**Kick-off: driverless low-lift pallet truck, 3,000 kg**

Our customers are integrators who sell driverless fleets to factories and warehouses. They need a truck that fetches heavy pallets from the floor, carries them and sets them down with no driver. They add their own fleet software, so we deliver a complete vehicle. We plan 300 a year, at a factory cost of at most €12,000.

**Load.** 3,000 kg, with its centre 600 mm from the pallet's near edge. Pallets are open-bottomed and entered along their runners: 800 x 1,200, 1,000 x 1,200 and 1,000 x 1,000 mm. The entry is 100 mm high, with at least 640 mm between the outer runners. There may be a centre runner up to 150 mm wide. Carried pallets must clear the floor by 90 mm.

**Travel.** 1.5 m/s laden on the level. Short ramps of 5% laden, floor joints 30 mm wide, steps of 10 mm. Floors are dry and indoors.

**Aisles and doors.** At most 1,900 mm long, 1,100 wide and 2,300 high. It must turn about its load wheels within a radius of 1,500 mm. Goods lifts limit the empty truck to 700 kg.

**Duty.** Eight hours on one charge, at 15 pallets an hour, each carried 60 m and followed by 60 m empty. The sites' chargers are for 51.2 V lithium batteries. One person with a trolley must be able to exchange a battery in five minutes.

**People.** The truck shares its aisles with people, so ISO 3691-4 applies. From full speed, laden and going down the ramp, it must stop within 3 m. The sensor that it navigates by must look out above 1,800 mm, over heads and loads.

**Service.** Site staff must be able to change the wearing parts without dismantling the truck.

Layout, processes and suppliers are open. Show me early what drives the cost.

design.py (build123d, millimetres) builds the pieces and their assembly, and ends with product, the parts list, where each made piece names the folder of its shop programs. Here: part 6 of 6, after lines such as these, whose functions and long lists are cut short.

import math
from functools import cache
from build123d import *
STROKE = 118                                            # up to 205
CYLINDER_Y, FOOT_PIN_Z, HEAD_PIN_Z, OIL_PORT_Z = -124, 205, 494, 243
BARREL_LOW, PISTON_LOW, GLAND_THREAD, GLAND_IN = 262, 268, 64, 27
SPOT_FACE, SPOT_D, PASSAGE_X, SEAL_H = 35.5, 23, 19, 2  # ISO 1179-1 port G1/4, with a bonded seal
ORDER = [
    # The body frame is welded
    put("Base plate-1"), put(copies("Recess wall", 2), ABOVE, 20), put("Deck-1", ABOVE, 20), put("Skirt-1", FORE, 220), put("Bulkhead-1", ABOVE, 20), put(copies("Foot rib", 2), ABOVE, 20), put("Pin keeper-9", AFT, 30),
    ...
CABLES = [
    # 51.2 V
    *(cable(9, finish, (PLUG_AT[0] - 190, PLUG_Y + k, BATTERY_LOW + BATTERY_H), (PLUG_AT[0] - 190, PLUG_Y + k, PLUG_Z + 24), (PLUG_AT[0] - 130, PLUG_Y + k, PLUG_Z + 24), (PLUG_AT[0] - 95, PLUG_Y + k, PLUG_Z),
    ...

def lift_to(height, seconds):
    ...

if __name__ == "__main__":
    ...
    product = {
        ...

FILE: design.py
        # 51.2 V, battery of 106 Ah, 150 A fuse: 25 mm2 leads to the main contactor, then to the traction drive (55 A, 140 A peak) and back to the fuse box
        #   for the steering drive (10 A, 25 A peak, 30 A fuse) and the pump contactor (40 A, 60 A fuse). All minus leads meet on the terminal rail.
        #   Ahead of the main contactor hang the converter (15 A fuse) and the charge contactor, which keeps the contacts dead until the truck has docked.
        #   The precharger (1.5 A) bridges the main contactor, with a 5 A fuse at each end of its 1.5 mm2 leads. It fills only the drives' capacitors,
        #   and the contactor is closed when the drives report the battery's voltage less 3 V.
        # 24 V, 15 A converter, which the console's left selector switches on, by the terminal rail: controller (1.3 A), Ethernet switch with the three
        #   lidars and the WLAN client, fed through their data cables (1 A), stop board (5 A fuse) and through it the safety controller (0.3 A), that controller's
        #   brake output and sensors (1 A, 2 A fuse), and the logic of both drives with their encoders and the home switch (0.5 A each, 2 A fuses). All these stay live in a stop.
        # Safety controller: both scanners' safe outputs, the safety edge's two chains, the load switch, the brake's second stage (0.6 A) and a watchdog pulse from the
        #   controller. The traction encoder's safe channel and the angle encoder reach it on leads of their own, choose the protective field and limit the speed.
        #   It stops the truck if the angle encoder and the steering motor's count, which the steering drive passes on, differ by 2 degrees.
        #   Its two pulsed outputs run through the three stop buttons, and come back to it.
        #   After a button, the edge or a fault they stay off until the start button is pressed and let go, and only if both relays and the main contactor
        #   have dropped. With the right selector's key held, the pendant backs the truck off a pressed edge at 0.1 m/s and lowers the forks.
        # Stop board: behind the buttons each channel feeds one relay and one torque enable of the drives. Both relays in series feed the precharger and the
        #   outputs for main contactor (0.5 A), brake (1 A), lowering valve (0.8 A) and pump contactor (0.5 A), whose coils empty into a 33 V suppressor in 40 ms.
        #   Two more outputs switch the head lamps and the light strips. The controller works all six. Brake, valve, pump, precharger and lamps each have a plug
        #   of another series, and the other plugs differ in their poles; only the three stop buttons, and the two strips, share a kind, and may be swapped.
        # Traction drive: motor and encoder. Steering drive: motor, encoder and home switch. Both are on the controller's CAN bus, as the battery is.
        # Controller: screen, the other console controls, speaker, lift switches, pallet sensor, tip sensors, charge contactor and the pendant's charging lead. No unit has a fan.
        # The pendant is unplugged for use and then works by radio. Cable ties and the small plugs are not drawn
        "cables": CABLES,
        "order": ORDER,
        "show": [{"move": {"traction": -400}, "seconds": 1.2},
                 *(lift_to(STROKE * k / 5, 0.3) for k in range(1, 6)),
                 {"move": {"traction": 100}, "seconds": 1.4},
                 *(lift_to(STROKE * k / 5, 0.2) for k in range(4, -1, -1)),
                 {"move": {"steer": 90}, "seconds": 0.7}, {"move": {"steer": -30}, "seconds": 0.8}],
        "spec": {"size": [960, 1720, None], "grams": 600000, "volts": 51.2, "run_hours": 8, "loads": [{"in": "Barrel-1", "bar": 160}],
                 "flows": [{"of": "hydraulic oil", "bar": 160, "in": [SPOT_FACE + SEAL_H + 36, CYLINDER_Y, OIL_PORT_Z], "out": [PASSAGE_X, CYLINDER_Y, PISTON_LOW - 4], "bore": 5}]},
    }
